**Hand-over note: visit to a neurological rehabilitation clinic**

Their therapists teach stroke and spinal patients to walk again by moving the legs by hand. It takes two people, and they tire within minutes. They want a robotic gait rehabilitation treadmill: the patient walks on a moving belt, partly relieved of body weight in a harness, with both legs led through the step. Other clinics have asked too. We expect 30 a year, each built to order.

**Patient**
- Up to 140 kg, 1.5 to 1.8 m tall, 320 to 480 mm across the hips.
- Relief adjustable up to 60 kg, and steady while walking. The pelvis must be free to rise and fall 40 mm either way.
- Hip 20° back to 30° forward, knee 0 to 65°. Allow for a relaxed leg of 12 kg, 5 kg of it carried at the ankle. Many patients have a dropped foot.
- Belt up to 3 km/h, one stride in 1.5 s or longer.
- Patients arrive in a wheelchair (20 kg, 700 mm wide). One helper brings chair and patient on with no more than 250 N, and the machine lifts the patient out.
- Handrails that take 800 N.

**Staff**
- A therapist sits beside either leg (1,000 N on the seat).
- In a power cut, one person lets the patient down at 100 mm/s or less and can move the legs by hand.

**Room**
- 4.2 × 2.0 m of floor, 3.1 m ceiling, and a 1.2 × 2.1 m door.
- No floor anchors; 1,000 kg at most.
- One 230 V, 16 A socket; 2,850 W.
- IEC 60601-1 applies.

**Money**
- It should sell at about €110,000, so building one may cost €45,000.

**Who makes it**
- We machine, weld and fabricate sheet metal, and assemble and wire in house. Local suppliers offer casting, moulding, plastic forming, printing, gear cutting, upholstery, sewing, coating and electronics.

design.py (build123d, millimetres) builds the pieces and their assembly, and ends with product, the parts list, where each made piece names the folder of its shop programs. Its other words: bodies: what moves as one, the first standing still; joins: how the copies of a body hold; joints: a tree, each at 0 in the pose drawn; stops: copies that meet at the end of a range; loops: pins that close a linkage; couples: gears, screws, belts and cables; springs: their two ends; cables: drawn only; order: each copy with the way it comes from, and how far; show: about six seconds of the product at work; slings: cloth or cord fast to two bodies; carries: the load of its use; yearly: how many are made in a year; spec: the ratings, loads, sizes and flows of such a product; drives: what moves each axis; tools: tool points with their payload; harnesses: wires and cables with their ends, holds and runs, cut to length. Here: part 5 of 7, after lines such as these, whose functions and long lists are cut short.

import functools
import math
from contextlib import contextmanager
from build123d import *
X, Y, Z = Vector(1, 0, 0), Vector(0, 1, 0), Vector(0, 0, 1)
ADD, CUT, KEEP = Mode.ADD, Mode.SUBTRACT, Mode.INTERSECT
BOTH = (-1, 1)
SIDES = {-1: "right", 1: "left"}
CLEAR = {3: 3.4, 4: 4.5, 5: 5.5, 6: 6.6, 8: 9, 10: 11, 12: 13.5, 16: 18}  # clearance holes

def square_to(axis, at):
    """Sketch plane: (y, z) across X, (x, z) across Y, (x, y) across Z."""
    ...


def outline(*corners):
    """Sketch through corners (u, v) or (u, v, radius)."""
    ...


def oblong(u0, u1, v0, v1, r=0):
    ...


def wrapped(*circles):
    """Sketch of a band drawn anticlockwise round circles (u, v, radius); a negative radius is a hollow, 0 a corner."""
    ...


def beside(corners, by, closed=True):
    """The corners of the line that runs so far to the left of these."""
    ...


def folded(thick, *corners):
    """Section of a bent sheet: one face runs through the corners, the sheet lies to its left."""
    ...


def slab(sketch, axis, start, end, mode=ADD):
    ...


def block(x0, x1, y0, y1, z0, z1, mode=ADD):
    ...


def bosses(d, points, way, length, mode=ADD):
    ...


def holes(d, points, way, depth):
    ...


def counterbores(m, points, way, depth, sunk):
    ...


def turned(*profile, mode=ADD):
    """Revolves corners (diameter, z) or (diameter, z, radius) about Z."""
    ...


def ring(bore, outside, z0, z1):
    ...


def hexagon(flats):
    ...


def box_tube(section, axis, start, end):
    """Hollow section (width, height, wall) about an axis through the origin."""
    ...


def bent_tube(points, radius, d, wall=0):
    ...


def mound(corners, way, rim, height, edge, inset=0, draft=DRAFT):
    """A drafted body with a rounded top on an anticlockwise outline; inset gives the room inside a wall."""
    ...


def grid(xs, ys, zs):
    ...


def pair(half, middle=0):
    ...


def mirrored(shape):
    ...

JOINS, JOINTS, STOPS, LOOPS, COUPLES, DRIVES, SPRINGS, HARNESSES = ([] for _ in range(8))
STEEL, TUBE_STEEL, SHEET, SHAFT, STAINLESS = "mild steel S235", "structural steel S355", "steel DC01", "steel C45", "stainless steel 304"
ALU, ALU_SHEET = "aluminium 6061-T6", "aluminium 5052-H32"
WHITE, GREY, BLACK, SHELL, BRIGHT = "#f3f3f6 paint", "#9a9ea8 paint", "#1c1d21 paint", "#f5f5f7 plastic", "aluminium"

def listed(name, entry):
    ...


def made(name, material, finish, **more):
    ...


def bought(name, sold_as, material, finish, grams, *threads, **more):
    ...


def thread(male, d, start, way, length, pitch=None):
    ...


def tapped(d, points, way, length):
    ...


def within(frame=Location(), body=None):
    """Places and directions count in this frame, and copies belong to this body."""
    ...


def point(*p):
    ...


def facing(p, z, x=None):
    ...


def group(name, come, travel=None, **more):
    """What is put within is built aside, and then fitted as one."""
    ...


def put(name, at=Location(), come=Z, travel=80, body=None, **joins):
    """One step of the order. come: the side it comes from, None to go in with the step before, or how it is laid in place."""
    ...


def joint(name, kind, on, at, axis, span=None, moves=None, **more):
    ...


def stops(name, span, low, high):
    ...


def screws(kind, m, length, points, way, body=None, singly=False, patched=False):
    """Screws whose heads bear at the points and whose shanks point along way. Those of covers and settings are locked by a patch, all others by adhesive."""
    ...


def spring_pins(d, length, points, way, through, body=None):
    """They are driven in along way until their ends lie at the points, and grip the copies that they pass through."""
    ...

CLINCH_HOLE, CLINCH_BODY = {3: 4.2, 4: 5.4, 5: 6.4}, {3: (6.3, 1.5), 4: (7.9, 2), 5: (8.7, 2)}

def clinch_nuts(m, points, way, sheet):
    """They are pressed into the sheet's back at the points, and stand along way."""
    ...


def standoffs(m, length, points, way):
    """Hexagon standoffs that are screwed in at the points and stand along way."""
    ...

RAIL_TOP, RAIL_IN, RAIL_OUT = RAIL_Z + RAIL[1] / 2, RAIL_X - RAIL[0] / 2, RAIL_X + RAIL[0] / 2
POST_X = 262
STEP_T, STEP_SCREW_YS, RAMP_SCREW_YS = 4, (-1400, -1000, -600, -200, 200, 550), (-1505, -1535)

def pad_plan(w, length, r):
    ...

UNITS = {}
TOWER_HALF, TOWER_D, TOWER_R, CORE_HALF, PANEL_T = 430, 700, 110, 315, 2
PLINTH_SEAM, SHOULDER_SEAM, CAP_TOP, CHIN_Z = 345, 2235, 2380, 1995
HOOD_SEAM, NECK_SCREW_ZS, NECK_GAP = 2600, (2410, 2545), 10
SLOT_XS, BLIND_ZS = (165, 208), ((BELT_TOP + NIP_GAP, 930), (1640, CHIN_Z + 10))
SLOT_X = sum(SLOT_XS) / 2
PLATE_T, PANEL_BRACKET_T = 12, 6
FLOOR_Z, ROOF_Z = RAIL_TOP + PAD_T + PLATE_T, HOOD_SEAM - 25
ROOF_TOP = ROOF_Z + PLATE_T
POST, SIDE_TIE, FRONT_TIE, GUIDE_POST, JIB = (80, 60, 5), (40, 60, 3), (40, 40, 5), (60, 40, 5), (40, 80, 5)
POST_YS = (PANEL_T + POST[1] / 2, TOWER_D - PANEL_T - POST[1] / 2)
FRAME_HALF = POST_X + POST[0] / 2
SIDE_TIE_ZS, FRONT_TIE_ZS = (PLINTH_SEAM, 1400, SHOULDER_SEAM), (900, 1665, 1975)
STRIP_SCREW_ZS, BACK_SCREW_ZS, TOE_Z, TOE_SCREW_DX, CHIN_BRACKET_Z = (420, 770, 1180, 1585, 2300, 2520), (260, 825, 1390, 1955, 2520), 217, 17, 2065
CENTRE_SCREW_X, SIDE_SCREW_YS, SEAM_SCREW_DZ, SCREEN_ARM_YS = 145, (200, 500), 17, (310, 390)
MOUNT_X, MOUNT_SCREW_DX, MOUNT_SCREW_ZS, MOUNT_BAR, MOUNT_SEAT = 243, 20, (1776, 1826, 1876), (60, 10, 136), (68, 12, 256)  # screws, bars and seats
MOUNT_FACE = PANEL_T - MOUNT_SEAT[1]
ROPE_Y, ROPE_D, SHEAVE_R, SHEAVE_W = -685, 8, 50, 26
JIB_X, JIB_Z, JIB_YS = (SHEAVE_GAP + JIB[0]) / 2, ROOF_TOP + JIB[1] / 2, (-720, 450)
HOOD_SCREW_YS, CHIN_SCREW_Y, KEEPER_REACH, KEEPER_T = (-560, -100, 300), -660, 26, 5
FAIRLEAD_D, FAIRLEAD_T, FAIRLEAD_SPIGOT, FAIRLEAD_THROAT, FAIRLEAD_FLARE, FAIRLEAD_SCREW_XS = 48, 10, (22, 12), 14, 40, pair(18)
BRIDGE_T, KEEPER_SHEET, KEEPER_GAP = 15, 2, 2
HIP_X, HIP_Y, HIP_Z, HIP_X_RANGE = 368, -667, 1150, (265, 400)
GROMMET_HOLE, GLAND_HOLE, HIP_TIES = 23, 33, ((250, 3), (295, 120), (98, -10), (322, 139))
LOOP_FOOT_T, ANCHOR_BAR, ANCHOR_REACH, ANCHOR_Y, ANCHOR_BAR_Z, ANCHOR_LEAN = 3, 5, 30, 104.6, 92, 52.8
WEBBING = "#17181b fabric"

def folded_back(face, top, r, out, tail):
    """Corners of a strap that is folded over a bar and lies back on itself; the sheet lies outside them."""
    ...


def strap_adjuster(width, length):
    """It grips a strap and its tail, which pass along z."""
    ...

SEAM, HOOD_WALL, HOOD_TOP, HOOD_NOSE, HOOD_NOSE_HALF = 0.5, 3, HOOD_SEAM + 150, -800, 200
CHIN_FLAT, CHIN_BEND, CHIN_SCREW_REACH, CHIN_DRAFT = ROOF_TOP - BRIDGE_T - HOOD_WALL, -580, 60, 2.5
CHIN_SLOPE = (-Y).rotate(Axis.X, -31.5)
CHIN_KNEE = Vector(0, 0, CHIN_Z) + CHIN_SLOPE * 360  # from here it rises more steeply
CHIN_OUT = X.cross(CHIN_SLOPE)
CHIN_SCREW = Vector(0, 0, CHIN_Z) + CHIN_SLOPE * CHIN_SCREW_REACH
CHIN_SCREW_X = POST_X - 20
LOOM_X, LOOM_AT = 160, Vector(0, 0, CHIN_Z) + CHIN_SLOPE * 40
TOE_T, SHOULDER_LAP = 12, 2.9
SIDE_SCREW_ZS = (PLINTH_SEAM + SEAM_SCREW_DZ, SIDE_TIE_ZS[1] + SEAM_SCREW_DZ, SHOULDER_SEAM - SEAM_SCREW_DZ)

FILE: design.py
CENTRE_SCREW_ZS = (FLOOR_Z - PLATE_T / 2, *FRONT_TIE_ZS)


@made("Centre panel", SHEET, WHITE)
def make_centre_panel():
    with BuildPart() as p:
        slab(oblong(*pair(SLOT_XS[0]), BLIND_ZS[0][0], BLIND_ZS[1][1], 2), Y, 0, PANEL_T)
        holes(CLEAR[5] + 0.5, grid(pair(CENTRE_SCREW_X), 0, CENTRE_SCREW_ZS), Y, PANEL_T)
    return p.part


def slot_blind(k):
    with BuildPart() as p:
        slab(oblong(*pair(SLOT_X - SLOT_XS[0] - 1), *BLIND_ZS[k], 2), Y, PANEL_T - 1, PANEL_T)
        holes(CLEAR[5] + 0.5, grid(0, 0, CENTRE_SCREW_ZS[2 * k:2 * k + 2]), Y, PANEL_T)
    return p.part


@made("Lower slot blind", SHEET, GREY)
def make_lower_slot_blind():
    return slot_blind(0)


@made("Upper slot blind", SHEET, BLACK)
def make_upper_slot_blind():
    return slot_blind(1)


@made("Toe guard", "acetal (POM)", "black plastic")
def make_toe_guard():
    with BuildPart() as p:
        slab(oblong(-53, 53, BLIND_ZS[0][0] - TOE_Z, 13, 3), Y, -TOE_T, 0)
        holes(CLEAR[5], grid(pair(TOE_SCREW_DX), 0, 0), -Y, TOE_T)
    return p.part


@made("Back panel", SHEET, WHITE)
def make_back_panel():
    with BuildPart() as p:
        slab(oblong(*pair(CORE_HALF - 1), RAIL_TOP + STEP_T, HOOD_SEAM - SEAM, 2), Y, -PANEL_T, 0)
        holes(CLEAR[5] + 0.5, grid(pair(POST_X), 0, BACK_SCREW_ZS), -Y, PANEL_T)
        with BuildSketch(Plane.XZ):
            with Locations((0, 420), (0, 2180)), GridLocations(130, 18, 3, 6):
                SlotOverall(110, 6)
        extrude(amount=PANEL_T, mode=CUT)
    return p.part


def hood_body(inset):
    half = [(HOOD_NOSE_HALF, HOOD_NOSE, 120), (CORE_HALF, 0, 300), (CORE_HALF, TOWER_D + 1, 60)]
    return mound(half + [(-x, y, r) for x, y, r in half[::-1]], Z, -10, HOOD_TOP - HOOD_SEAM + 10, 45, inset)


@made("Hood", "ABS", SHELL)
def make_hood():
    with BuildPart() as p:
        add(hood_body(0))
        add(hood_body(HOOD_WALL), mode=CUT)
        split(bisect_by=Plane.XY)
        holes(CLEAR[5] + 1.5, grid(pair(JIB_X), HOOD_SCREW_YS, HOOD_TOP - HOOD_SEAM), -Z, HOOD_WALL)
    return p.part


def chin_body(inset):
    """The jib's underside: it slopes up from the tower's face and runs out flat under the front pulley."""
    behind, top = 80, HOOD_SEAM + 10
    flare = (CORE_HALF - HOOD_NOSE_HALF) / -HOOD_NOSE * behind
    half = [(HOOD_NOSE_HALF, HOOD_NOSE, 120), (CORE_HALF + flare, behind, 60)]
    root = Vector(0, 0, CHIN_Z) - CHIN_SLOPE * (2 * behind)
    with BuildPart() as p:
        add(Solid.extrude_taper(-(square_to(Z, top) * outline(*beside(half + [(-x, y, r) for x, y, r in half[::-1]], inset))), Z * -720, CHIN_DRAFT))
        slab(outline(*beside([(HOOD_NOSE - 50, CHIN_FLAT), (CHIN_BEND, CHIN_FLAT, 90), (CHIN_KNEE.Y, CHIN_KNEE.Z, 300), (root.Y, root.Z), (root.Y, top + 50), (HOOD_NOSE - 50, top + 50)], inset)), X, *pair(TOWER_HALF), KEEP)
        under = [f for f in p.faces() if f.normal_at().Z < -0.5]
        fillet([e for f in under for e in f.edges() if sum(e in g.edges() for g in under) == 1], 12 - inset)
    return p.part


@made("Chin cover", "ABS", SHELL)
def make_chin_cover():
    with BuildPart() as p:
        add(chin_body(0))
        add(chin_body(HOOD_WALL), mode=CUT)
        block(*pair(TOWER_HALF), 2 * HOOD_NOSE, -SEAM, 0, HOOD_SEAM - SEAM, KEEP)
        holes(FAIRLEAD_D + 2, [(0, ROPE_Y, CHIN_FLAT)], Z, HOOD_WALL)
        holes(CLEAR[5] + 0.5, grid(pair(JIB_X), CHIN_SCREW_Y, CHIN_FLAT), Z, HOOD_WALL)
        holes(CLEAR[5] + 0.5, [CHIN_SCREW + X * x + CHIN_OUT for x in pair(CHIN_SCREW_X)], -CHIN_OUT, 6)
        holes(GLAND_HOLE, [LOOM_AT + X * x + CHIN_OUT for x in pair(LOOM_X)], -CHIN_OUT, 6)
    return p.part


@made("Chin bracket", SHEET, WHITE)
def make_chin_bracket():
    root = CHIN_Z + HOOD_WALL / -CHIN_OUT.Z
    tip = Vector(0, 0, root) + CHIN_SLOPE * (CHIN_SCREW_REACH + 14)
    with BuildPart() as p:
        slab(folded(3, (tip.Y, tip.Z), (0, root, 7), (0, CHIN_BRACKET_Z + 24)), X, -30, 8)
        holes(CLEAR[5], grid(0, 0, pair(12, CHIN_BRACKET_Z)), -Y, 3)
        holes(CLINCH_HOLE[5], [CHIN_SCREW + X * (CHIN_SCREW_X - POST_X)], -CHIN_OUT, 8)
    return p.part


@made("Right chin bracket", SHEET, WHITE)
def make_right_chin_bracket():
    return mirrored(make_chin_bracket())


def fit_tower_front():
    put("Front strip", [Pos(-POST_X, PANEL_T, 0) * Rot(0, 0, 180), Pos(POST_X, 0, 0)], -Y, 30)
    screws("Button", 5, 10, grid(pair(POST_X), 0, STRIP_SCREW_ZS), Y)
    put("Toe guard", grid(pair(POST_X), 0, TOE_Z), -Y)
    screws("Button", 5, 20, [(x + dx, -TOE_T, TOE_Z) for x in pair(POST_X) for dx in pair(TOE_SCREW_DX)], Y)
    fit_earthed("Centre panel", -Y, 0, travel=30)
    screws("Button", 5, 10, grid(pair(CENTRE_SCREW_X), 0, [z for z in CENTRE_SCREW_ZS if z != LOOM_CLIP_AT.Z]), Y)
    put("Conduit clip", grid(pair(CENTRE_SCREW_X), LOOM_CLIP_AT.Y, LOOM_CLIP_AT.Z), -Y, 20)
    screws("Button", 5, 12, grid(pair(CENTRE_SCREW_X), -3, LOOM_CLIP_AT.Z), Y, singly=True)
    for name in ("Lower slot blind", "Upper slot blind"):
        put(name, grid(pair(SLOT_X), 0, 0), -Y, 30)
    screws("Button", 5, 10, grid(pair(SLOT_X), PANEL_T - 1, CENTRE_SCREW_ZS), Y)
    for name, s in zip(("Right chin bracket", "Chin bracket"), BOTH):
        with group(name.lower(), -Y, 80):
            clinch_nuts(5, [CHIN_SCREW + X * s * CHIN_SCREW_X - CHIN_OUT * (HOOD_WALL + 3)], -CHIN_OUT, put(name, (s * POST_X, 0, 0)))
    screws("Button", 5, 12, grid(pair(POST_X), -3, pair(12, CHIN_BRACKET_Z)), Y)
    chin = put("Chin cover", come=[-Y * 14, -Z * 60])
    screws("Button", 5, 10, grid(pair(JIB_X), CHIN_SCREW_Y, CHIN_FLAT), Z)
    screws("Button", 5, 10, [CHIN_SCREW + X * x for x in pair(CHIN_SCREW_X)], -CHIN_OUT)
    UNITS["chin grommets"] = put("Chin grommet", [facing(LOOM_AT + X * x, CHIN_OUT) for x in pair(LOOM_X)], CHIN_OUT, 20, snap=chin)
    put("Fairlead", (0, ROPE_Y, ROOF_TOP - BRIDGE_T), -Z, 30)
    screws("Countersunk", 4, 16, grid(FAIRLEAD_SCREW_XS, ROPE_Y, ROOF_TOP - BRIDGE_T - FAIRLEAD_T), Z)
    standoffs(5, round(HOOD_TOP - HOOD_WALL - ROOF_TOP - JIB[1]), grid(pair(JIB_X), HOOD_SCREW_YS, ROOF_TOP + JIB[1]), Z)


def side_frame(s):
    """The left side is the right side turned round."""
    return Pos(0, TOWER_D / 2, 0) * Rot(0, 0, 90 + 90 * s) * Pos(0, -TOWER_D / 2, 0)


def fit_side_sheets(right, left, fit_controls, screw_zs, fit_left_controls=lambda: None, lift=0):
    fit_earthed(right, -X, TOWER_HALF, fit_controls, lift=lift)
    fit_earthed(left, X, TOWER_HALF, fit_left_controls, side_frame(1), lift=lift)
    for s in BOTH:
        screws("Button", 5, 10, grid(s * TOWER_HALF, SIDE_SCREW_YS, screw_zs), X * -s)


def fit_tower_covers():
    before = last_copy()
    fit_side_sheets("Control side panel", "Side panel", fit_side_controls, SIDE_SCREW_ZS, fit_release)
    wire_door(before)
    for s in BOTH:
        with group(f"{SIDES[s]} neck", X * s, 60):
            neck = put("Neck panel", (s * (FRAME_HALF + NECK_GAP + HOOD_WALL / 2), 0, 0))
            put("Neck spacer", [facing(p, X * s) for p in grid(s * FRAME_HALF, POST_YS, NECK_SCREW_ZS)], X * -s, 15, glue=neck)
        screws("Button", 4, 20, grid(s * (FRAME_HALF + NECK_GAP + HOOD_WALL), POST_YS, NECK_SCREW_ZS), X * -s)
        with within(side_frame(s)):
            put("Shoulder cap", Pos(0, TOWER_D / 2, SHOULDER_SEAM) * Rot(0, 0, 180), -X, 150)
            screws("Button", 5, 10, grid(-TOWER_HALF - 2.1, SIDE_SCREW_YS, SHOULDER_SEAM + SEAM_SCREW_DZ), X)
    fit_earthed("Back panel", Y, TOWER_D, place=Pos(0, TOWER_D, 0))
    screws("Button", 5, 10, grid(pair(POST_X), TOWER_D, BACK_SCREW_ZS), -Y)
    put("Hood", (0, 0, HOOD_SEAM), Z, 170)
    screws("Button", 5, 10, grid(pair(JIB_X), HOOD_SCREW_YS, HOOD_TOP), -Z)


# ---------------------------------------------------------------- handrails
HANDRAIL_X, HANDRAIL_Y, HANDRAIL_D, HANDRAIL_WALL, HANDRAIL_BEND = 557, -612, 40, 5, 80
HANDRAIL_POSE = {-1: (1240, 1), 1: (1180, 31)}  # height of the rail and its swivel inward, right and left
HANDRAIL_LOW, HANDRAIL_LIFT, HANDRAIL_SWIVEL = 960, 359, (-90, 35)
POST_L, POST_REACH, GRIP_LEAD, GRIP_L, GRIP_BEND, GRIP_ROLL, COLLAR_D, COLLAR_L = 700, 430, 120, 310, 37, 20, 48, 80
ARM_TUBE_D, ARM_TUBE_WALL, ARM_TUBE_BEND, ARM_TUBE_ZS, ARM_TUBE_Y, ARM_KNEE_Y, ARM_SLOPE = 38, 6, 76, (1728, 1924), -42, -235, 50
MOUNT, MOUNT_ZS, MOUNT_COVER_HALF, MOUNT_COVER_ZS, MOUNT_COVER_DEEP, PRINT_WALL = (80, 80, 4), (1698, 1954), 51, (1674, 1982), 94, 3
CASE_HALF, CASE_Z, CASE_BACK_Y, CASE_BACK_T, CASE_SCREW_DZ, CLAMP_Z = 43, 1528, -485, 10, 50, 1542
CASE_ROWS = ((-473, CASE_HALF, 149, 24), (-555, CASE_HALF, 149, 24), (-660, CASE_HALF - 2, 136, 30))  # y, half width, half height, corner
CASE_END_ROOM = 1  # over and under the back plate, for the scatter of the sintered cover's length
JAW, JAW_GAP, JAW_SCREW_Y, JAW_SCREW_DZ, JAW_SUNK, WEB_T, LEVER_SPACER = (30, 80, 160), 2, 29, 50, 9, 15, 12
JAW_BACK, JAW_HINGE_SCREWS = JAW_GAP / 2 + JAW[0], grid(0, JAW_SCREW_Y, pair(JAW_SCREW_DZ))
STOP_SLEEVE_D, STOP_SLEEVE_T, FIXED_JAW_T, WEB_IN = 60, 20, 35, 6
JAW_TOP, JAW_RELIEF, JAW_FLOOR = HANDRAIL_LOW + POST_L - STOP_SLEEVE_T, 26, HANDRAIL_D / 2 + 0.3
JAW_SEAT = HANDRAIL_D + 0.2  # the post measures 0.16 more over its powder coat
# While the rail is lower than 1164 a pin in the post runs in a groove of the fixed jaw and the sleeve: the rail then stays within 5 degrees of straight, 24 or more from the thigh.
# It swivels only above that, over the thigh's swing, and can't be let down again until it is straight.
GATE_PIN_D, GATE_PIN_L, GATE_PIN_Z, GATE_PIN_TIP, GATE_W, GATE_FLOOR = 8, 45, 500, 25.5, 12, 26.5
CAP_D, CAP_SPIGOT, CAP_SCREW_Z = 46, 24, -12
ARM_DOWN, ARM_DOWN_L = Vector(0, -1, 0).rotate(Axis.X, ARM_SLOPE), 420
GUSSET_T = 8


def arm_tube_line(s):
    corner = Vector(s * HANDRAIL_X, ARM_KNEE_Y, 0)
    return [(s * (MOUNT_X - MOUNT[0] / 2 + MOUNT[2]), ARM_TUBE_Y, 0), (s * HANDRAIL_X, ARM_TUBE_Y, 0), corner, corner + ARM_DOWN * ARM_DOWN_L]

@made("Left handrail arm", TUBE_STEEL, WHITE)
def make_left_handrail_arm():
    with BuildPart() as p:
        bent_tube(arm_tube_line(1), ARM_TUBE_BEND, ARM_TUBE_D, ARM_TUBE_WALL)
    return p.part


@made("Right handrail arm", TUBE_STEEL, WHITE)
def make_right_handrail_arm():
    return mirrored(make_left_handrail_arm())


def arm_side(z, above):
    """The line that runs so far above an arm's middle, through its knee."""
    end = Vector(0, ARM_KNEE_Y, z) + ARM_DOWN * ARM_DOWN_L
    return beside([(end.Y, end.Z), (ARM_KNEE_Y, z, ARM_TUBE_BEND), (ARM_TUBE_Y, z)], above, closed=False)


@made("Handrail gusset", STEEL, WHITE)
def make_handrail_gusset():
    """A waisted plate that ties the two arms together at their knees."""
    low, high = ARM_TUBE_ZS
    with BuildPart() as p:
        slab(outline(*arm_side(low, ARM_TUBE_D / 2), *arm_side(high, -ARM_TUBE_D / 2)[::-1]), X, *pair(GUSSET_T / 2))
        slab(outline((-155, high), (-232, low + 42, 30), (-195, low), (-300, low - 60), (-312, low - 40), (-264, low + 45, 90), (-312, high - 40)), X, *pair(GUSSET_T / 2), KEEP)
    return p.part


MOUNT_Y = MOUNT_FACE - MOUNT[1] / 2
MOUNT_COVER_SCREWS = grid(0, ARM_TUBE_Y, pair(35, sum(MOUNT_ZS) / 2))


@made("Handrail mount", STEEL, WHITE)
def make_handrail_mount():
    """The arms enter at +x; z counts from its middle, so that it serves either side."""
    middle = sum(MOUNT_ZS) / 2
    with BuildPart() as p:
        box_tube(MOUNT, Z, *[z - middle for z in MOUNT_ZS])
        holes(ARM_TUBE_D + 0.5, grid(MOUNT[0] / 2, ARM_TUBE_Y - MOUNT_Y, [z - middle for z in ARM_TUBE_ZS]), -X, MOUNT[2])
        holes(CLEAR[8], grid(pair(MOUNT_SCREW_DX), MOUNT[1] / 2, [z - middle for z in MOUNT_SCREW_ZS]), -Y, MOUNT[2])
        holes(16, grid(pair(MOUNT_SCREW_DX), -MOUNT[1] / 2, [z - middle for z in MOUNT_SCREW_ZS]), Y, MOUNT[2])
        holes(4, [(-MOUNT[0] / 2, y - MOUNT_Y, z - middle) for _, y, z in MOUNT_COVER_SCREWS], X, MOUNT[2])
    return p.part


@made("Left mount cover", "PA12", WHITE)
def make_left_mount_cover():
    plan = [(-MOUNT_COVER_HALF, MOUNT_COVER_ZS[0], 38), (MOUNT_COVER_HALF, MOUNT_COVER_ZS[0], 38), (MOUNT_COVER_HALF, MOUNT_COVER_ZS[1], 38), (-MOUNT_COVER_HALF, MOUNT_COVER_ZS[1], 38)]
    with BuildPart() as p:
        add(mound(plan, -Y, -SEAM, MOUNT_COVER_DEEP, 16, draft=0))
        add(mound(plan, -Y, -SEAM, MOUNT_COVER_DEEP, 16, PRINT_WALL, draft=0), mode=CUT)
        bosses(14, [(-MOUNT[0] / 2, y, z) for _, y, z in MOUNT_COVER_SCREWS], -X, MOUNT_COVER_HALF - MOUNT[0] / 2 - 1)
        holes(CLEAR[4], MOUNT_COVER_SCREWS, -X, 60)
        for z in ARM_TUBE_ZS:
            slab(wrapped((ARM_TUBE_Y, z, ARM_TUBE_D / 2 + 1.5), (20, z, ARM_TUBE_D / 2 + 1.5)), X, 30, 60, CUT)
    return p.part


@made("Right mount cover", "PA12", WHITE)
def make_right_mount_cover():
    return mirrored(make_left_mount_cover())


@made("Clamp back plate", STEEL, WHITE)
def make_clamp_back_plate():
    _, w, h, r = CASE_ROWS[0]
    gap, drop = PRINT_WALL + 0.2, (ARM_KNEE_Y - CASE_BACK_Y) * math.tan(math.radians(ARM_SLOPE))
    with BuildPart() as p:
        slab(oblong(*pair(w - gap), *pair(h - PRINT_WALL - CASE_END_ROOM), r - gap), Y, *pair(CASE_BACK_T / 2))
        for z in ARM_TUBE_ZS:
            slab(oblong(-ARM_TUBE_D / 2, ARM_TUBE_D / 2 + 0.5, *pair(36, z - drop - CASE_Z), 18.5), Y, -CASE_BACK_T, CASE_BACK_T, CUT)
        for s in BOTH:
            holes(4, grid(s * (w - gap), 0, pair(CASE_SCREW_DZ)), X * -s, 11)
    return p.part


@made("Clamp web", STEEL, WHITE)
def make_clamp_web():
    """It is notched over the ends of both arms and welded to them, so that the rail's moment goes from the jaw straight into the tubes."""
    back, front, half = CASE_BACK_Y - CASE_BACK_T / 2, HANDRAIL_Y + JAW[1] / 2, CASE_ROWS[0][2] - 10
    across, notches = ARM_DOWN.cross(X), []
    for z in ARM_TUBE_ZS:
        tip = Vector(0, ARM_KNEE_Y, z) + ARM_DOWN * ARM_DOWN_L + across * math.sqrt(ARM_TUBE_D ** 2 / 4 - WEB_IN ** 2)
        low, high = (tip.Z + way.Z * (back - tip.Y) / way.Y for way in (across, ARM_DOWN))
        notches += [(back, low), (tip.Y, tip.Z), (back, high)]
    with BuildPart() as p:
        slab(outline((back, CASE_Z - half), *notches, (back, CASE_Z + half), (back - 15, CASE_Z + half, 20), (front, JAW_TOP - 5), (front, 2 * CLAMP_Z - JAW_TOP + 5), (back - 35, CASE_Z - half, 20)),
             X, *pair(WEB_T / 2))
    return p.part


def clamp_jaw(side, thick, length):
    """Half of a split clamp round the post. Two screws behind the post are its hinge, and the lever before it draws it shut.

    The seat's bottom is relieved, so that its flanks wedge the post: 11.5 kN in the lever's stud hold 200 N m about it.
    """
    block(*pair(thick / 2, side * (thick + JAW_GAP) / 2), *pair(JAW[1] / 2), *pair(length / 2))
    holes(JAW_SEAT, [(0, 0, -JAW[2])], Z, 2 * JAW[2])
    block(*pair(JAW_FLOOR), *pair(JAW_RELIEF / 2), -JAW[2], JAW[2], CUT)


@made("Fixed jaw", STEEL, WHITE)
def make_fixed_jaw():
    with BuildPart() as p:
        clamp_jaw(-1, FIXED_JAW_T, 2 * (JAW_TOP - CLAMP_Z))
        block(-GATE_FLOOR, 0, *pair(GATE_W / 2), -JAW[2], JAW[2], CUT)
        holes(8, JAW_HINGE_SCREWS, -X, 20)
        holes(10, [(0, -JAW_SCREW_Y, 0)], -X, JAW_GAP + FIXED_JAW_T)
    return p.part


@made("Loose jaw", ALU, BRIGHT)
def make_loose_jaw():
    with BuildPart() as p:
        clamp_jaw(1, JAW[0], JAW[2])
        counterbores(8, [Vector(at) + X * JAW_BACK for at in JAW_HINGE_SCREWS], -X, JAW_BACK, JAW_SUNK)
        holes(CLEAR[10], [(0, -JAW_SCREW_Y, 0)], X, JAW_BACK)
    return p.part


@bought("Lever thrust collar", f"clamping force intensifier M10, cased needle thrust bearing 24 x {LEVER_SPACER}, 25 kN", "steel", "blackened steel", 30)
def make_lever_thrust_collar():
    with BuildPart() as p:
        ring(10.5, 24, 0, LEVER_SPACER)
    return p.part


def clamp_case_body(inset):
    rows = [(y + inset * (k == 2), w - inset, h - inset, r - inset) for k, (y, w, h, r) in enumerate(CASE_ROWS)]
    with BuildPart() as p:
        loft([square_to(Y, y) * oblong(-w, w, -h, h, r) for y, w, h, r in rows], ruled=True)
        fillet(p.faces().sort_by(Axis.Y)[0].edges(), 13 - inset)
    return p.part


@made("Left clamp cover", "PA12", WHITE)
def make_left_clamp_cover():
    with BuildPart() as p:
        add(clamp_case_body(0))
        add(clamp_case_body(PRINT_WALL), mode=CUT)
        holes(HANDRAIL_D + 2, [(0, HANDRAIL_Y, -200)], Z, 400)
        holes(2 * GATE_FLOOR + 1, [(0, HANDRAIL_Y, 0)], Z, 200)
        holes(26, [(0, HANDRAIL_Y - JAW_SCREW_Y, CLAMP_Z - CASE_Z)], X, 60)
        holes(CLEAR[4], grid(-60, CASE_BACK_Y, pair(CASE_SCREW_DZ)), X, 120)
    return p.part


@made("Right clamp cover", "PA12", WHITE)
def make_right_clamp_cover():
    return mirrored(make_left_clamp_cover())


POST_LINE = [(0, 0, POST_L), (0, 0, 0), (0, -POST_REACH, 0)]
GRIP_LINE = [(0, 0, 0), (0, -GRIP_LEAD, 0), Vector(0, -GRIP_LEAD, 0) + Vector(0, -GRIP_L, 0).rotate(Axis.Z, GRIP_BEND)]


@made("Handrail post", TUBE_STEEL, BLACK)
def make_handrail_post():
    with BuildPart() as p:
        bent_tube(POST_LINE, HANDRAIL_BEND, HANDRAIL_D, HANDRAIL_WALL)
        holes(CLEAR[5], [(-HANDRAIL_D, 0, POST_L + CAP_SCREW_Z)], X, 2 * HANDRAIL_D)
        holes(GATE_PIN_D, [(-HANDRAIL_D, 0, GATE_PIN_Z)], X, 2 * HANDRAIL_D)
    return p.part


@made("Handrail grip", TUBE_STEEL, BLACK)
def make_handrail_grip():
    with BuildPart() as p:
        bent_tube(GRIP_LINE, HANDRAIL_BEND, HANDRAIL_D, HANDRAIL_WALL)
    return p.part


@made("Grip collar", STEEL, BLACK)
def make_grip_collar():
    half = COLLAR_L / 2
    with BuildPart() as p:
        turned((HANDRAIL_D + 0.3, -half), (COLLAR_D - 3, -half), (COLLAR_D, 3 - half), (COLLAR_D, half - 3), (COLLAR_D - 3, half), (HANDRAIL_D + 0.3, half))
    return p.part


@bought("Tube plug", f"ribbed tube plug for {HANDRAIL_D} x {HANDRAIL_WALL} tube", "LDPE", "black plastic", 9)
def make_tube_plug():  # its ribs as they lie in the tube
    bore = HANDRAIL_D - 2 * HANDRAIL_WALL + 0.1
    with BuildPart() as p:
        turned((0, 0), (bore - 5, 0), (bore - 5, -18), (bore - 2, -18), (bore, -16), (bore, 0), (HANDRAIL_D, 0), (HANDRAIL_D, 6, 4), (0, 6))
    return p.part


@made("Post cap", STEEL, "blackened steel")
def make_post_cap():
    """Screwed into the post from both sides, it lands on the stop sleeve if the rail is let go."""
    spigot = HANDRAIL_D - 2 * HANDRAIL_WALL - 0.4
    with BuildPart() as p:
        turned((0, -CAP_SPIGOT), (spigot - 2, -CAP_SPIGOT), (spigot, 1 - CAP_SPIGOT), (spigot, 0), (CAP_D, 0), (CAP_D, 4), (CAP_D - 4, 6), (0, 6))
        for s in BOTH:
            holes(5, [(s * spigot / 2, 0, CAP_SCREW_Z)], X * -s, 10)
    return p.part


@made("Stop sleeve", STEEL, WHITE)
def make_stop_sleeve():
    with BuildPart() as p:
        ring(HANDRAIL_D + 1, STOP_SLEEVE_D, 0, STOP_SLEEVE_T)
        slab(oblong(*pair(GATE_FLOOR), *pair(GATE_W / 2), 2), Z, 0, STOP_SLEEVE_T, CUT)
    return p.part


STOP_BOX, STOP_BOX_H, STOP_BOX_SEAM, STOP_SADDLE_T, STOP_BOX_SCREWS = 72, 40, 22, 4, grid(pair(29), 0, 0)
SADDLE_STRAP_T, SADDLE_STRAP_W, SADDLE_STRAP_YS = 12, 8, pair(18)


@made("Stop saddle", STEEL, BLACK)
def make_stop_saddle():
    with BuildPart() as p:
        slab(oblong(*pair(STOP_BOX / 2), -25, 25, 5), Z, -STOP_SADDLE_T, 0)
        holes(CLEAR[4], STOP_BOX_SCREWS, -Z, STOP_SADDLE_T)
    return p.part


@made("Saddle strap", STEEL, BLACK)
def make_saddle_strap():
    r = COLLAR_D / 2 + 0.2
    with BuildPart() as p:
        slab(folded(SADDLE_STRAP_W, (r, COLLAR_D / 2), (r, -r, r), (-r, -r, r), (-r, COLLAR_D / 2)), Y, *pair(SADDLE_STRAP_T / 2))
    return p.part


STOP_STATION = "emergency stop station 72 x 72, 60 mm head, 2 NC"


@bought("Emergency stop box", STOP_STATION, "ABS", "#1c1d21 plastic", 70, *tapped(4, STOP_BOX_SCREWS, Z, 8))
def make_emergency_stop_box():
    with BuildPart() as p:
        slab(outline(*pad_plan(STOP_BOX, STOP_BOX, 8)), Z, 0, STOP_BOX_SEAM)
        chamfer(p.faces().sort_by(Axis.Z)[-1].edges(), 0.6)
        holes(4, STOP_BOX_SCREWS, Z, 8)
    return p.part


@bought("Emergency stop lid", STOP_STATION, "ABS", "#e6e6e6 plastic", 50)
def make_emergency_stop_lid():
    with BuildPart() as p:
        add(mound(pad_plan(STOP_BOX, STOP_BOX, 8), Z, STOP_BOX_SEAM, STOP_BOX_H - STOP_BOX_SEAM, 4, draft=0))
        bosses(30, [(0, 0, STOP_BOX_H)], Z, 6)
        holes(7, grid(pair(27), pair(27), STOP_BOX_H), -Z, 4)
    return p.part


@bought("Emergency stop mushroom", STOP_STATION, "PA6", "#d8231c plastic", 25)
def make_emergency_stop_mushroom():
    with BuildPart() as p:
        turned((0, 0), (60, 0), (60, 24, 21), (0, 24))
    return p.part


def handrail_frame(s):
    return Pos(s * HANDRAIL_X, HANDRAIL_Y, HANDRAIL_POSE[s][0]) * Rot(0, 0, -s * HANDRAIL_POSE[s][1])


def fit_handrail(s):
    side, out, x = SIDES[s], X * s, s * HANDRAIL_X
    clamp = Pos(x, HANDRAIL_Y, CLAMP_Z) * Rot(0, 90 - 90 * s, 0)
    with group(f"{side} handrail bracket", -Y, 60):
        mount = put("Handrail mount", Pos(s * MOUNT_X, MOUNT_Y, sum(MOUNT_ZS) / 2) * Rot(0, 90 - 90 * s, 0))
        put("Mount bar", (s * MOUNT_X, MOUNT_FACE - MOUNT[2] - MOUNT_BAR[1], 0), Z, 220, weld=mount)
        arms = put(f"{side.title()} handrail arm", grid(0, 0, ARM_TUBE_ZS), out, 100, weld=mount)
        back = put("Clamp back plate", (x, CASE_BACK_Y, CASE_Z), ARM_DOWN, weld=tuple(arms))
        put("Handrail gusset", (x, 0, 0), out, weld=tuple(arms))
        web = put("Clamp web", (x - s * (WEB_IN + WEB_T / 2), 0, 0), -Y, weld=(back, *arms))
        fixed = put("Fixed jaw", clamp, -Y, weld=web)
        sleeve = put("Stop sleeve", (x, HANDRAIL_Y, JAW_TOP), weld=fixed)
    screws("Cap", 8, 25, grid(pair(MOUNT_SCREW_DX, s * MOUNT_X), MOUNT_FACE - MOUNT[2] - MOUNT_BAR[1], MOUNT_SCREW_ZS), Y)
    with within(clamp):
        jaw = put("Loose jaw", come=X)
        screws("Cap", 8, 35, [Vector(at) + X * (JAW_BACK - JAW_SUNK) for at in JAW_HINGE_SCREWS], -X)
    put(f"{side.title()} mount cover", (s * MOUNT_X, 0, 0), -Y, 100)
    screws("Button", 4, 16, [(s * (MOUNT_X - MOUNT_COVER_HALF), y, z) for _, y, z in MOUNT_COVER_SCREWS], out)
    cover = put(f"{side.title()} clamp cover", (x, 0, CASE_Z), -Y, 200)
    for t in BOTH:
        screws("Button", 4, 10, grid(x + t * CASE_HALF, CASE_BACK_Y, pair(CASE_SCREW_DZ, CASE_Z)), X * -t)
    name, (height, swivel) = f"{side} handrail", HANDRAIL_POSE[s]
    with within(handrail_frame(s), name):
        with group(name, -Z, 560, turn={"at": point(0, 0, 0), "axis": Z, "angle": s * swivel}):
            post = put("Handrail post")
            collar = put("Grip collar", facing((0, -POST_REACH, 0), Y), -Y, weld=post)
            if s < 0:
                saddle = put("Stop saddle", (0, -POST_REACH, COLLAR_D / 2 + STOP_SADDLE_T), weld=collar)
                put("Saddle strap", grid(0, [y - POST_REACH for y in SADDLE_STRAP_YS], 0), -Z, weld=saddle)
            with within(Pos(0, -POST_REACH, 0) * Rot(0, -90 - s * (90 - GRIP_ROLL), 0)):
                grip, way = put("Handrail grip", come=-Y, weld=collar), (GRIP_LINE[2] - Vector(GRIP_LINE[1])).normalized()
                put("Tube plug", facing(GRIP_LINE[2], way), way, 30, press=grip)
        cap = put("Post cap", (0, 0, POST_L), Z, 30)
        for t in BOTH:
            screws("Button", 5, 12, [(t * HANDRAIL_D / 2, 0, POST_L + CAP_SCREW_Z)], X * -t)
        spring_pins(GATE_PIN_D, GATE_PIN_L, [(s * (GATE_PIN_L - GATE_PIN_TIP), 0, GATE_PIN_Z)], -out, post)
        if s < 0:
            with within(Pos(0, -POST_REACH, COLLAR_D / 2 + STOP_SADDLE_T)):
                put("Emergency stop box")
                put("Emergency stop lid", come=None)
                put("Emergency stop mushroom", (0, 0, STOP_BOX_H + 6), None)
                screws("Button", 4, 10, [Vector(at) - Z * STOP_SADDLE_T for at in STOP_BOX_SCREWS], Z, singly=True)
    with within(facing((x + s * JAW_BACK, HANDRAIL_Y - JAW_SCREW_Y, CLAMP_Z), out, -Z)):
        put("Lever thrust collar")
        put("Handrail clamping lever", (0, 0, LEVER_SPACER))
    lift = [HANDRAIL_LOW - height, HANDRAIL_LOW + HANDRAIL_LIFT - height]
    joint(name, "turn-slide", "frame", (x, HANDRAIL_Y, CASE_Z), Z, {"slide": lift, "turn": sorted(s * (swivel - a) for a in HANDRAIL_SWIVEL)},
          holds_by=[jaw, post], after={f"{name}.turn": s * swivel})  # it is turned straight before it is let down
    stops(name + ".slide", lift, [cap, sleeve], [post, cover])


# ---------------------------------------------------------------- spreader and harness (origin under the rope, on the floor)
# The relief pulley gives back 70 as it rises to its stops, so a standing patient is lifted 120; an empty spreader rises 260, and the rope's end stays clear of the chin.
HOIST_RANGE = (-190, 900)  # paid out
SPREADER_HALF, SPREADER_TOP, SPREADER_T, SPREADER_RIB_T, HOOK_X, HOOK_Z = 218, 2190, 4, 15, 195, 2140
VEST_HALF, VEST_DEEP, VEST_R, VEST_T, VEST_ZS, VEST_BELT_ZS = 185, 116, 55, 3, (1220, 1575), (1355, 1430, 1505)
STRAP_W, STRAP_T, PAD_STRAP_T, PAD_STRAP_W, SHOULDER_X, SHOULDER_TOP, GROIN_X, GROIN_LOW = 45, 2, 3, 56, 100, 1685, 80, 1010
GROIN_BUCKLE_Z, GROIN_TAIL, BELT_TAIL, HANGER_TAIL, LINING_T, LINING_W = 1250, 200, 95, 260, 12, 70
STRAP_Y = VEST_DEEP + PAD_STRAP_T + STRAP_T / 2
HOOK_L, HOOK_WIRE, HOOK_EYE_T = 92, 8, 9
HOOK_Y = STRAP_Y + STRAP_T / 2 + HOOK_WIRE / 2 + 0.1


@made("Spreader", STEEL, "#2b2d31 paint")
def make_spreader():
    face, low = HOOK_Y - HOOK_EYE_T / 2, HOOK_Z - 20
    with BuildPart() as p:
        slab(folded(SPREADER_T, (face, low), (face, SPREADER_TOP, 9), (-face, SPREADER_TOP, 9), (-face, low)), X, *pair(SPREADER_HALF))
        slab(outline((-SPREADER_HALF, low, 18), (-170, low, 18), (-120, low + 32, 90), (120, low + 32, 90), (170, low, 18), (SPREADER_HALF, low, 18),
                     (SPREADER_HALF, SPREADER_TOP + 5), (-SPREADER_HALF, SPREADER_TOP + 5)), Y, -2 * face, 2 * face, KEEP)
        holes(CLEAR[12], [(0, 0, SPREADER_TOP)], -Z, SPREADER_T)
        holes(CLEAR[8], grid(pair(HOOK_X), -face, HOOK_Z), Y, 2 * face)
    return p.part


@made("Spreader rib", STEEL, "#2b2d31 paint")
def make_spreader_rib():
    with BuildPart() as p:
        slab(oblong(-25, 25, *pair(STRAP_Y - 10), 5), Z, -SPREADER_RIB_T, 0)
        holes(12, [(0, 0, 0)], -Z, SPREADER_RIB_T)
    return p.part


ROPE_EYE_H, SWIVEL_H, SWIVEL_STUD = 70, 16, 40
SWIVEL_EYE = f"ball-bearing swivel eye bolt M12 x {SWIVEL_STUD}, turns under load, 500 kg"


@bought("Rope eye stud", SWIVEL_EYE, "steel", "zinc steel", 130, thread(True, 12, (0, 0, 0), -Z, SWIVEL_STUD))
def make_rope_eye_stud():  # its balls are left out
    with BuildPart() as p:
        slab(hexagon(32), Z, 0, SWIVEL_H)
        turned((0, -SWIVEL_STUD), (10, -SWIVEL_STUD), (12, 1 - SWIVEL_STUD), (12, 0), (0, 0))
        turned((0, 4.9), (24.1, 4.9), (24.1, 11), (16.1, 11), (16.1, SWIVEL_H), (0, SWIVEL_H), mode=CUT)
    return p.part


@bought("Rope eye", SWIVEL_EYE, "steel", "zinc steel", 160)
def make_rope_eye():
    with BuildPart() as p:
        turned((0, 5), (24, 5), (24, 11), (16, 11), (16, SWIVEL_H + 0.5), (30, SWIVEL_H + 0.5), (26, SWIVEL_H + 11), (0, SWIVEL_H + 11))
        with Locations(facing((0, 0, ROPE_EYE_H - 26), Y)):
            Torus(20, 6)
    return p.part


ROPE_LOOP_R, ROPE_END_TOP = 10, 2298


@bought("Rope end", "eye of the 8 mm polyester rope, sewn and sleeved, 12 kN", "fabric", "#30323a fabric", 14)
def make_rope_end():
    """The eye that it is closed round bears at the origin."""
    top = ROPE_END_TOP - SPREADER_TOP - ROPE_EYE_H + 12
    with BuildPart() as p:
        with Locations(facing((0, 0, ROPE_LOOP_R - ROPE_D / 2), X)):
            Torus(ROPE_LOOP_R, ROPE_D / 2)
        turned((0, 2 * ROPE_LOOP_R - 5), (18, 2 * ROPE_LOOP_R - 5, 2), (18, top, 2), (0, top))
    return p.part


@bought("Snap hook", "delta carabiner 8 with captive eye and screw gate, for 45 webbing, 22 kN", "stainless steel", "stainless steel", 120)
def make_snap_hook():
    """It hangs from its eye at the origin."""
    path = Plane.XZ * wrapped((0, 0, 8.5), *[(x, 10 - HOOK_L, 10) for x in pair(STRAP_W / 2)]).outer_wire()
    with BuildPart() as p:
        sweep(Face(Wire.make_circle(HOOK_WIRE / 2, Plane(path @ 0, z_dir=path % 0))), path)
        bosses(26, [(0, -HOOK_EYE_T / 2, 0)], Y, HOOK_EYE_T)
        holes(8.4, [(0, -HOOK_EYE_T / 2, 0)], Y, HOOK_EYE_T)
        gate = path.edges().filter_by(GeomType.LINE).sort_by(Axis.X)[0]
        bosses(HOOK_WIRE + 3, [gate @ 0.35], gate % 0, 24)
    return p.part


def girth(inset, thick, gap, bar=0):
    """Round the trunk, from one side of the opening at the front to the other; there it may fold back round a bar."""
    w, d, r = VEST_HALF - inset, VEST_DEEP - inset, VEST_R - inset
    half = [(gap / 2 + BELT_TAIL, -d - bar, 0), (gap / 2, -d - bar, bar / 2)] * bool(bar) + [(gap / 2, -d, bar / 2), (w, -d, r), (w, d, r)]
    return folded(thick, *half, *[(-x, y, r) for x, y, r in half[::-1]])


@made("Harness vest", "fabric", "#202226 fabric")
def make_harness_vest():
    with BuildPart() as p:
        slab(girth(0, VEST_T, 6), Z, *VEST_ZS)
    return p.part


BUCKLE_L, BUCKLE_BAR = 70, 4
BUCKLE_BAR_X = BUCKLE_L / 2 - 3


@made("Harness belt", "fabric", WEBBING)
def make_harness_belt():
    with BuildPart() as p:
        slab(girth(-STRAP_T, STRAP_T, 2 * BUCKLE_BAR_X - BUCKLE_BAR, BUCKLE_BAR), Z, *pair(STRAP_W / 2))
    return p.part


@bought("Groin buckle", "adjustable quick-release harness buckle 45, 9 kN", "aluminium", "#303238 paint", 75)
@bought("Buckle", "adjustable side release buckle 45", "acetal (POM)", "#303238 plastic", 28)
def make_buckle():
    with BuildPart() as p:
        add(mound(pad_plan(BUCKLE_L, STRAP_W + 10, 6), Z, 0, 12, 3, draft=0))
        holes(22, grid(0, pair(STRAP_W / 2 + 9), 0), Z, 12)
        for x in pair(BUCKLE_BAR_X):
            block(*pair(6, x), *pair(STRAP_W / 2 + 0.5), 0, 12, CUT)
            bosses(BUCKLE_BAR - 0.1, [(x, -STRAP_W / 2 - 1.5, BUCKLE_BAR / 2)], Y, STRAP_W + 3)
    return p.part


@made("Shoulder strap", "fabric", WEBBING)
def make_shoulder_strap():
    face, low = VEST_DEEP + PAD_STRAP_T, VEST_ZS[1] - 45
    with BuildPart() as p:
        slab(folded(PAD_STRAP_T, (face, low), (face, SHOULDER_TOP, 85), (-face, SHOULDER_TOP, 85), (-face, low)), X, *pair(PAD_STRAP_W / 2))
    return p.part


@made("Shoulder pad", "foam", "#202226 foam")
def make_shoulder_pad():
    top, r, low = SHOULDER_TOP - PAD_STRAP_T, 85 - PAD_STRAP_T, VEST_ZS[1] + 2
    with BuildPart() as p:
        slab(folded(LINING_T, (VEST_DEEP, low), (VEST_DEEP, top, r), (-VEST_DEEP, top, r), (-VEST_DEEP, low)), X, *pair(LINING_W / 2))
    return p.part


def through_buckle(bar_z, way, tail):
    """Corners of a strap that runs up (1) or down (-1) the vest's front, round a buckle's bar and back; its far face lies on the vest."""
    face, end = -VEST_DEEP - STRAP_T, bar_z + way * BUCKLE_BAR / 2
    return [(face, end, BUCKLE_BAR / 2), (face - BUCKLE_BAR, end, BUCKLE_BAR / 2), (face - BUCKLE_BAR, end - way * tail)]


@made("Groin strap", "fabric", WEBBING)
def make_groin_strap():
    """Sewn to the vest's back, it passes under the seated patient, is buckled in front and drawn tight by its tail."""
    face = VEST_DEEP + STRAP_T
    with BuildPart() as p:
        slab(folded(STRAP_T, *through_buckle(GROIN_BUCKLE_Z - BUCKLE_BAR_X, 1, GROIN_TAIL)[::-1], (-face, GROIN_LOW, 110), (face, GROIN_LOW, 110), (face, VEST_ZS[0] + 100)), X, *pair(STRAP_W / 2))
    return p.part


@made("Buckle tab", "fabric", WEBBING)
def make_buckle_tab():
    bar = GROIN_BUCKLE_Z + BUCKLE_BAR_X
    with BuildPart() as p:
        slab(folded(STRAP_T, (-VEST_DEEP - STRAP_T, bar + 48), *through_buckle(bar, -1, 50)), X, *pair(STRAP_W / 2))
    return p.part


@made("Groin pad", "foam", "#202226 foam")
def make_groin_pad():
    low, r = GROIN_LOW + STRAP_T, 110 - STRAP_T
    with BuildPart() as p:
        slab(folded(LINING_T, (-VEST_DEEP, low + 130), (-VEST_DEEP, low, r), (VEST_DEEP, low, r), (VEST_DEEP, low + 130)), X, *pair(LINING_W / 2))
    return p.part


HANGER_TOP, HANGER_FOOT = Vector(HOOK_X, 0, HOOK_Z), Vector(SHOULDER_X + 5, 0, VEST_ZS[1] - 40)
PELVIS_STRAP_TOP, PELVIS_STRAP_FOOT, PELVIS_TAIL = Vector(110, 0, 1438), Vector(HIP_X, 0, HIP_Z + ANCHOR_BAR_Z), 160


@made("Hanging strap", "fabric", WEBBING)
def make_hanging_strap():
    r = HOOK_Y - STRAP_Y - STRAP_T / 2
    with BuildPart() as p:
        slab(folded(STRAP_T, (-r, -round((HANGER_TOP - HANGER_FOOT).length)), *folded_back(-r, -HOOK_L, r, 1, HANGER_TAIL)), X, *pair(STRAP_W / 2))
    return p.part


@made("Pelvis strap", "fabric", "#d42a26 fabric")
def make_pelvis_strap():
    """It is drawn round the bar of the loop on its hip arm, and closed on itself by hook and loop."""
    r = ANCHOR_BAR / 2 + 0.1
    with BuildPart() as p:
        slab(folded(STRAP_T, (-r, -round((PELVIS_STRAP_TOP - PELVIS_STRAP_FOOT).length)), *folded_back(-r, -ANCHOR_REACH, r, 1, PELVIS_TAIL)), X, *pair(STRAP_W / 2))
    return p.part


@bought("Strap clip", "steel cam clip for 45 webbing, 5 kN", "steel", "#303238 paint", 60)
def make_strap_clip():
    return strap_adjuster(STRAP_W, 36)


def fit_harness():
    def along(top, foot, s, y):
        up = Vector(s * (top.X - foot.X), 0, top.Z - foot.Z)
        return facing((s * top.X, y, top.Z), up, (Y * y).cross(up))

    with within(Pos(0, ROPE_Y, 0), "hoist"):
        with group("spreader and harness", [-Y * 200, Z * 290, -Y * 700]):
            bar = put("Spreader")
            put("Spreader rib", (0, 0, SPREADER_TOP - SPREADER_T), -Z, weld=bar)
            put("Rope eye stud", (0, 0, SPREADER_TOP))
            eye = put("Rope eye", (0, 0, SPREADER_TOP), None)
            put("Lock nut M12", facing((0, 0, SPREADER_TOP - SPREADER_T - SPREADER_RIB_T), -Z), -Z, 30)
            hangers = []
            for s, t in ((s, t) for s in BOTH for t in BOTH):
                at, wall = along(HANGER_TOP, HANGER_FOOT, s, t * HOOK_Y), Vector(s * HOOK_X, t * (HOOK_Y - HOOK_EYE_T / 2), HOOK_Z)
                hook = put("Snap hook", at, Y * t)
                screws("Button", 8, 25, [wall + Y * t * HOOK_EYE_T], Y * -t)
                put("Lock nut M8", facing(wall - Y * t * SPREADER_T, Y * -t), Y * -t, 20)
                clip = put("Strap clip", at * Pos(0, STRAP_Y - HOOK_Y + STRAP_T / 2 + 0.025, -HOOK_L - 102), Y * t)
                hangers.append(put("Hanging strap", at, "threaded", tie=hook))  # its clip sets it to the patient's height
                JOINS.append([clip, hangers[-1], "clamp"])
            with group("vest", -Z, 200):
                vest = put("Harness vest")
                put("Buckle", [facing((0, -VEST_DEEP - STRAP_T, z), -Y, X) for z in VEST_BELT_ZS], -Y)
                belts = put("Harness belt", grid(0, 0, VEST_BELT_ZS), "threaded", sew=vest)
                shoulders = put("Shoulder strap", grid(pair(SHOULDER_X), 0, 0), sew=vest)
                for s, shoulder in zip(BOTH, shoulders):
                    put("Shoulder pad", (s * SHOULDER_X, 0, 0), X * s, glue=shoulder)
                    with group(f"{SIDES[s]} groin buckle", -Y, 40):
                        tab = put("Buckle tab", (s * GROIN_X, 0, 0), sew=vest)
                        put("Groin buckle", facing((s * GROIN_X, -VEST_DEEP - STRAP_T, GROIN_BUCKLE_Z), -Y, Z), {"along": tab})
                for s, groin in zip(BOTH, put("Groin strap", grid(pair(GROIN_X), 0, 0), "threaded", sew=vest)):
                    put("Groin pad", (s * GROIN_X, 0, 0), X * s, glue=groin)
            JOINS.extend([hanger, shoulders[k // 2], "sew"] for k, hanger in enumerate(hangers))
        put("Rope end", (0, 0, SPREADER_TOP + ROPE_EYE_H - 12), "tied", linked=eye)
        # The pelvis straps are opened before the hip width is set or the patient is let down.
        put("Pelvis strap", [along(PELVIS_STRAP_FOOT, PELVIS_STRAP_TOP, s, HIP_Y + ANCHOR_Y - ROPE_Y) for s in BOTH], "threaded", sew=belts[1])
    joint("hoist", "cord", "frame", (0, ROPE_Y, CHIN_FLAT), -Z, list(HOIST_RANGE))


# ---------------------------------------------------------------- operator's screen, keyboard and pendant
DESK = Pos(-800, 0, 1451) * Rot(0, 0, -25)  # middle of the screen's face
SCREEN_W, SCREEN_H, SCREEN_T, SCREEN_TILT = 428, 332, 38, 12
SCREEN = DESK * Rot(90 + SCREEN_TILT, 0, 0)
VESA = grid(pair(50), pair(50), -SCREEN_T)  # VESA MIS-D 100, M4
HEAD_PLATE_T, TRAY_T, TRAY_HALF, TRAY_DROP, TRAY_L, TRAY_ANGLE, KEYBOARD = 5, 3, 150, 215, 175, 20, (290, 125, 12)
TRAY = Pos(0, -TRAY_DROP, -SCREEN_T) * Rot(TRAY_ANGLE - 90, 0, 0)  # in the screen's frame: its underside, from the bend
TRAY_SCREWS, KEYBOARD_SCREWS, KEYBOARD_Y = grid(pair(35), -190, -SCREEN_T), grid(pair(100), 0, 0), -105
SCREEN_ARM_D, SCREEN_ARM_WALL, SCREEN_ARM_BEND, FLANGE_T = 35, 4, 70, 8
SCREEN_BACK = (SCREEN * Pos(0, 0, -SCREEN_T - HEAD_PLATE_T)).position
SCREEN_ARM_ROOT = Vector(-TOWER_HALF - FLANGE_T, sum(SCREEN_ARM_YS) / 2, SIDE_TIE_ZS[1])
SCREEN_ARM_LINE = [p - SCREEN_ARM_ROOT for p in (SCREEN_ARM_ROOT, SCREEN_ARM_ROOT - X * 105, (SCREEN * Pos(0, 0, -SCREEN_T - 110)).position, SCREEN_BACK)]
COMPUTER = "all-in-one panel computer 19 inch, 24 V 60 W, VESA 100"


@bought("Operator computer", COMPUTER, "ABS", "#1b1b24 plastic", 4600, *tapped(4, VESA, Z, 8))
def make_operator_computer():
    with BuildPart() as p:
        add(mound(pad_plan(SCREEN_W, SCREEN_H, 14), -Z, 0, SCREEN_T, 12, draft=0))
        block(*pair(SCREEN_W / 2 - 14.5), 42.5 - SCREEN_H / 2, SCREEN_H / 2 - 22.5, -1, 0, CUT)
        holes(4, VESA, Z, 8)
    return p.part


@bought("Operator display", COMPUTER, "glass", "#eeeaf2 plastic", 400)
def make_operator_display():
    with BuildPart() as p:
        block(*pair(SCREEN_W / 2 - 16), 44 - SCREEN_H / 2, SCREEN_H / 2 - 24, -1, 0)
    return p.part


@made("Screen arm", TUBE_STEEL, WHITE)
def make_screen_arm():
    with BuildPart() as p:
        bent_tube(SCREEN_ARM_LINE, SCREEN_ARM_BEND, SCREEN_ARM_D, SCREEN_ARM_WALL)
    return p.part


@made("Screen arm flange", STEEL, WHITE)
def make_screen_arm_flange():
    with BuildPart() as p:
        slab(oblong(-55, 55, -30, 30, 10), X, 0, FLANGE_T)
        holes(CLEAR[6], grid(0, [y - SCREEN_ARM_ROOT.Y for y in SCREEN_ARM_YS], pair(SEAM_SCREW_DZ)), X, FLANGE_T)
    return p.part


@made("Screen plate", STEEL, WHITE)
def make_screen_plate():
    with BuildPart() as p:
        slab(oblong(-62, 62, -202, 62, 10), Z, -SCREEN_T - HEAD_PLATE_T, -SCREEN_T)
        holes(CLEAR[4], VESA, -Z, HEAD_PLATE_T)
        holes(5, TRAY_SCREWS, -Z, HEAD_PLATE_T)
    return p.part


@made("Keyboard tray", ALU_SHEET, "#c9cede paint")
def make_keyboard_tray():
    lip = (TRAY * Pos(0, -TRAY_L, 0)).position
    up = (TRAY * Pos(Z)).position - TRAY.position
    with BuildPart() as p:
        slab(folded(TRAY_T, (lip.Y, lip.Z), (-TRAY_DROP, -SCREEN_T, 7), (-SCREEN_H / 2 - 3, -SCREEN_T)), X, *pair(TRAY_HALF))
        holes(CLEAR[5], TRAY_SCREWS, Z, TRAY_T)
        holes(CLEAR[4], [(TRAY * Pos(x, KEYBOARD_Y, 0)).position for x, _, _ in KEYBOARD_SCREWS], up, TRAY_T)
    return p.part


@bought("Keyboard", "compact wireless keyboard with mounting bushes", "ABS", "#26303c plastic", 380, *tapped(4, KEYBOARD_SCREWS, Z, 8))
def make_keyboard():
    with BuildPart() as p:
        slab(outline(*pad_plan(*KEYBOARD[:2], 8)), Z, 0, KEYBOARD[2])
        with BuildSketch(Plane.XY.offset(KEYBOARD[2])):
            with GridLocations(19, 19, 14, 6):
                Rectangle(16, 16)
        extrude(amount=3)
        holes(4, KEYBOARD_SCREWS, Z, 8)
    return p.part


PENDANT, PENDANT_AT, PENDANT_MAGNETS = (70, 160, 28), (-TOWER_HALF, 440, 960), grid(0, pair(45), 0)


@bought("Pendant", "wired hand pendant, 6 keys, magnetic back, 24 V", "ABS", "#e9ebee plastic", 220)
def make_pendant():
    with BuildPart() as p:
        add(mound(pad_plan(*PENDANT[:2], 14), Z, 0, PENDANT[2], 8, draft=0))
        bosses(16, grid(pair(14), (-10, 20, 50), PENDANT[2]), Z, 1.5)
        holes(20, PENDANT_MAGNETS, Z, 3)
    return p.part


@listed("Pendant magnet", {"bought": "MAGNET 20x3"})
def make_pendant_magnet():
    with BuildPart() as p:
        bosses(20, [(0, 0, 0)], Z, 3)
    return p.part

def fit_desk():
    with group("screen arm", -X, 60):
        arm = put("Screen arm", SCREEN_ARM_ROOT)
        put("Screen arm flange", SCREEN_ARM_ROOT, X, weld=arm)
        with within(SCREEN):
            put("Screen plate", weld=arm)
    screws("Cap", 6, 16, grid(SCREEN_ARM_ROOT.X, SCREEN_ARM_YS, pair(SEAM_SCREW_DZ, SCREEN_ARM_ROOT.Z)), X, patched=True)
    with within(SCREEN):
        put("Keyboard tray")
        screws("Button", 5, 10, [Vector(at) + Z * TRAY_T for at in TRAY_SCREWS], -Z)
        put("Operator display", come=None, glue=put("Operator computer"))
        screws("Button", 4, 10, [Vector(at) - Z * HEAD_PLATE_T for at in VESA], Z)
        with within(TRAY * Pos(0, KEYBOARD_Y, 0)):
            put("Keyboard", (0, 0, TRAY_T), travel=20)
            screws("Button", 4, 8, KEYBOARD_SCREWS, Z)
    with within(facing(PENDANT_AT, -X, -Y)), group("pendant", Z, 60):
        put("Pendant magnet", PENDANT_MAGNETS, -Z, glue=put("Pendant"), magnet="Service door-1")


# ---------------------------------------------------------------- electrical panel, behind the right side panel
# Supply rails
#   230 V  12.2 A, of which 0.7 A is the transformer's estimated loss: inlet, main switch with 16 A trip, isolating transformer 3000 VA, fuse block (13 A and 2 A); the contactor feeds the belt controller (set to 5.2 A at most)
#          and the 48 V supply (4.9 A); the 24 V supply takes 1.4 A. All three correct their power factor.
#   180 V  belt controller, 7 A at lower speed and some 6 A at the full 180 V: belt motor, its encoder and its 24 V spring brake (floor harness)
#   48 V   21 A, fused at 10 A each: three two-axis drives; hip and knee motors, their encoders and sensor boards (leg harnesses);
#          winch with brake and encoder, load pin, relief motor and encoder (hoist harness)
#   24 V   10.7 A of 13 A, self-resetting fuses: safety board, real-time computer (with the screen, pendant and relief load cell), drive logic,
#          actuator controller (pelvis lift and spring preload, floor harness)
#   Both stop buttons and the computer's watchdog lie in the coils of two relays, with forcibly guided contacts. Each drops the contactor and one of the two
#   torque enables of servo drives, actuators and belt controller; the brakes of belt and winch then close. The computer reads the relays' and the contactor's
#   mirror contacts, and gives no watchdog signal until all have dropped.
#   Earth runs from the inlet to a stud of its own on the frame; the fuse block and each sheet that comes off have their own lead from another.
PLATE_SHEET, UNIT_FACE, UNIT_EAR = 3, 90, 12
LADDER_T, LADDER_FOOT, RUNG_W, RUNGS = 2, 11, 8, (18, 45, 72, 99)
PANEL = facing((-FRAME_HALF - PLATE_SHEET, TOWER_D / 2, 0), -X, -Y)
SOCKET_SIZES = {"pluggable 5.08": (5.08, 15), "pluggable 3.81": (3.81, 11), "Micro-Fit 2x": (3, 7)}  # pitch, height
POWER, SIGNAL, FINE = SOCKET_SIZES
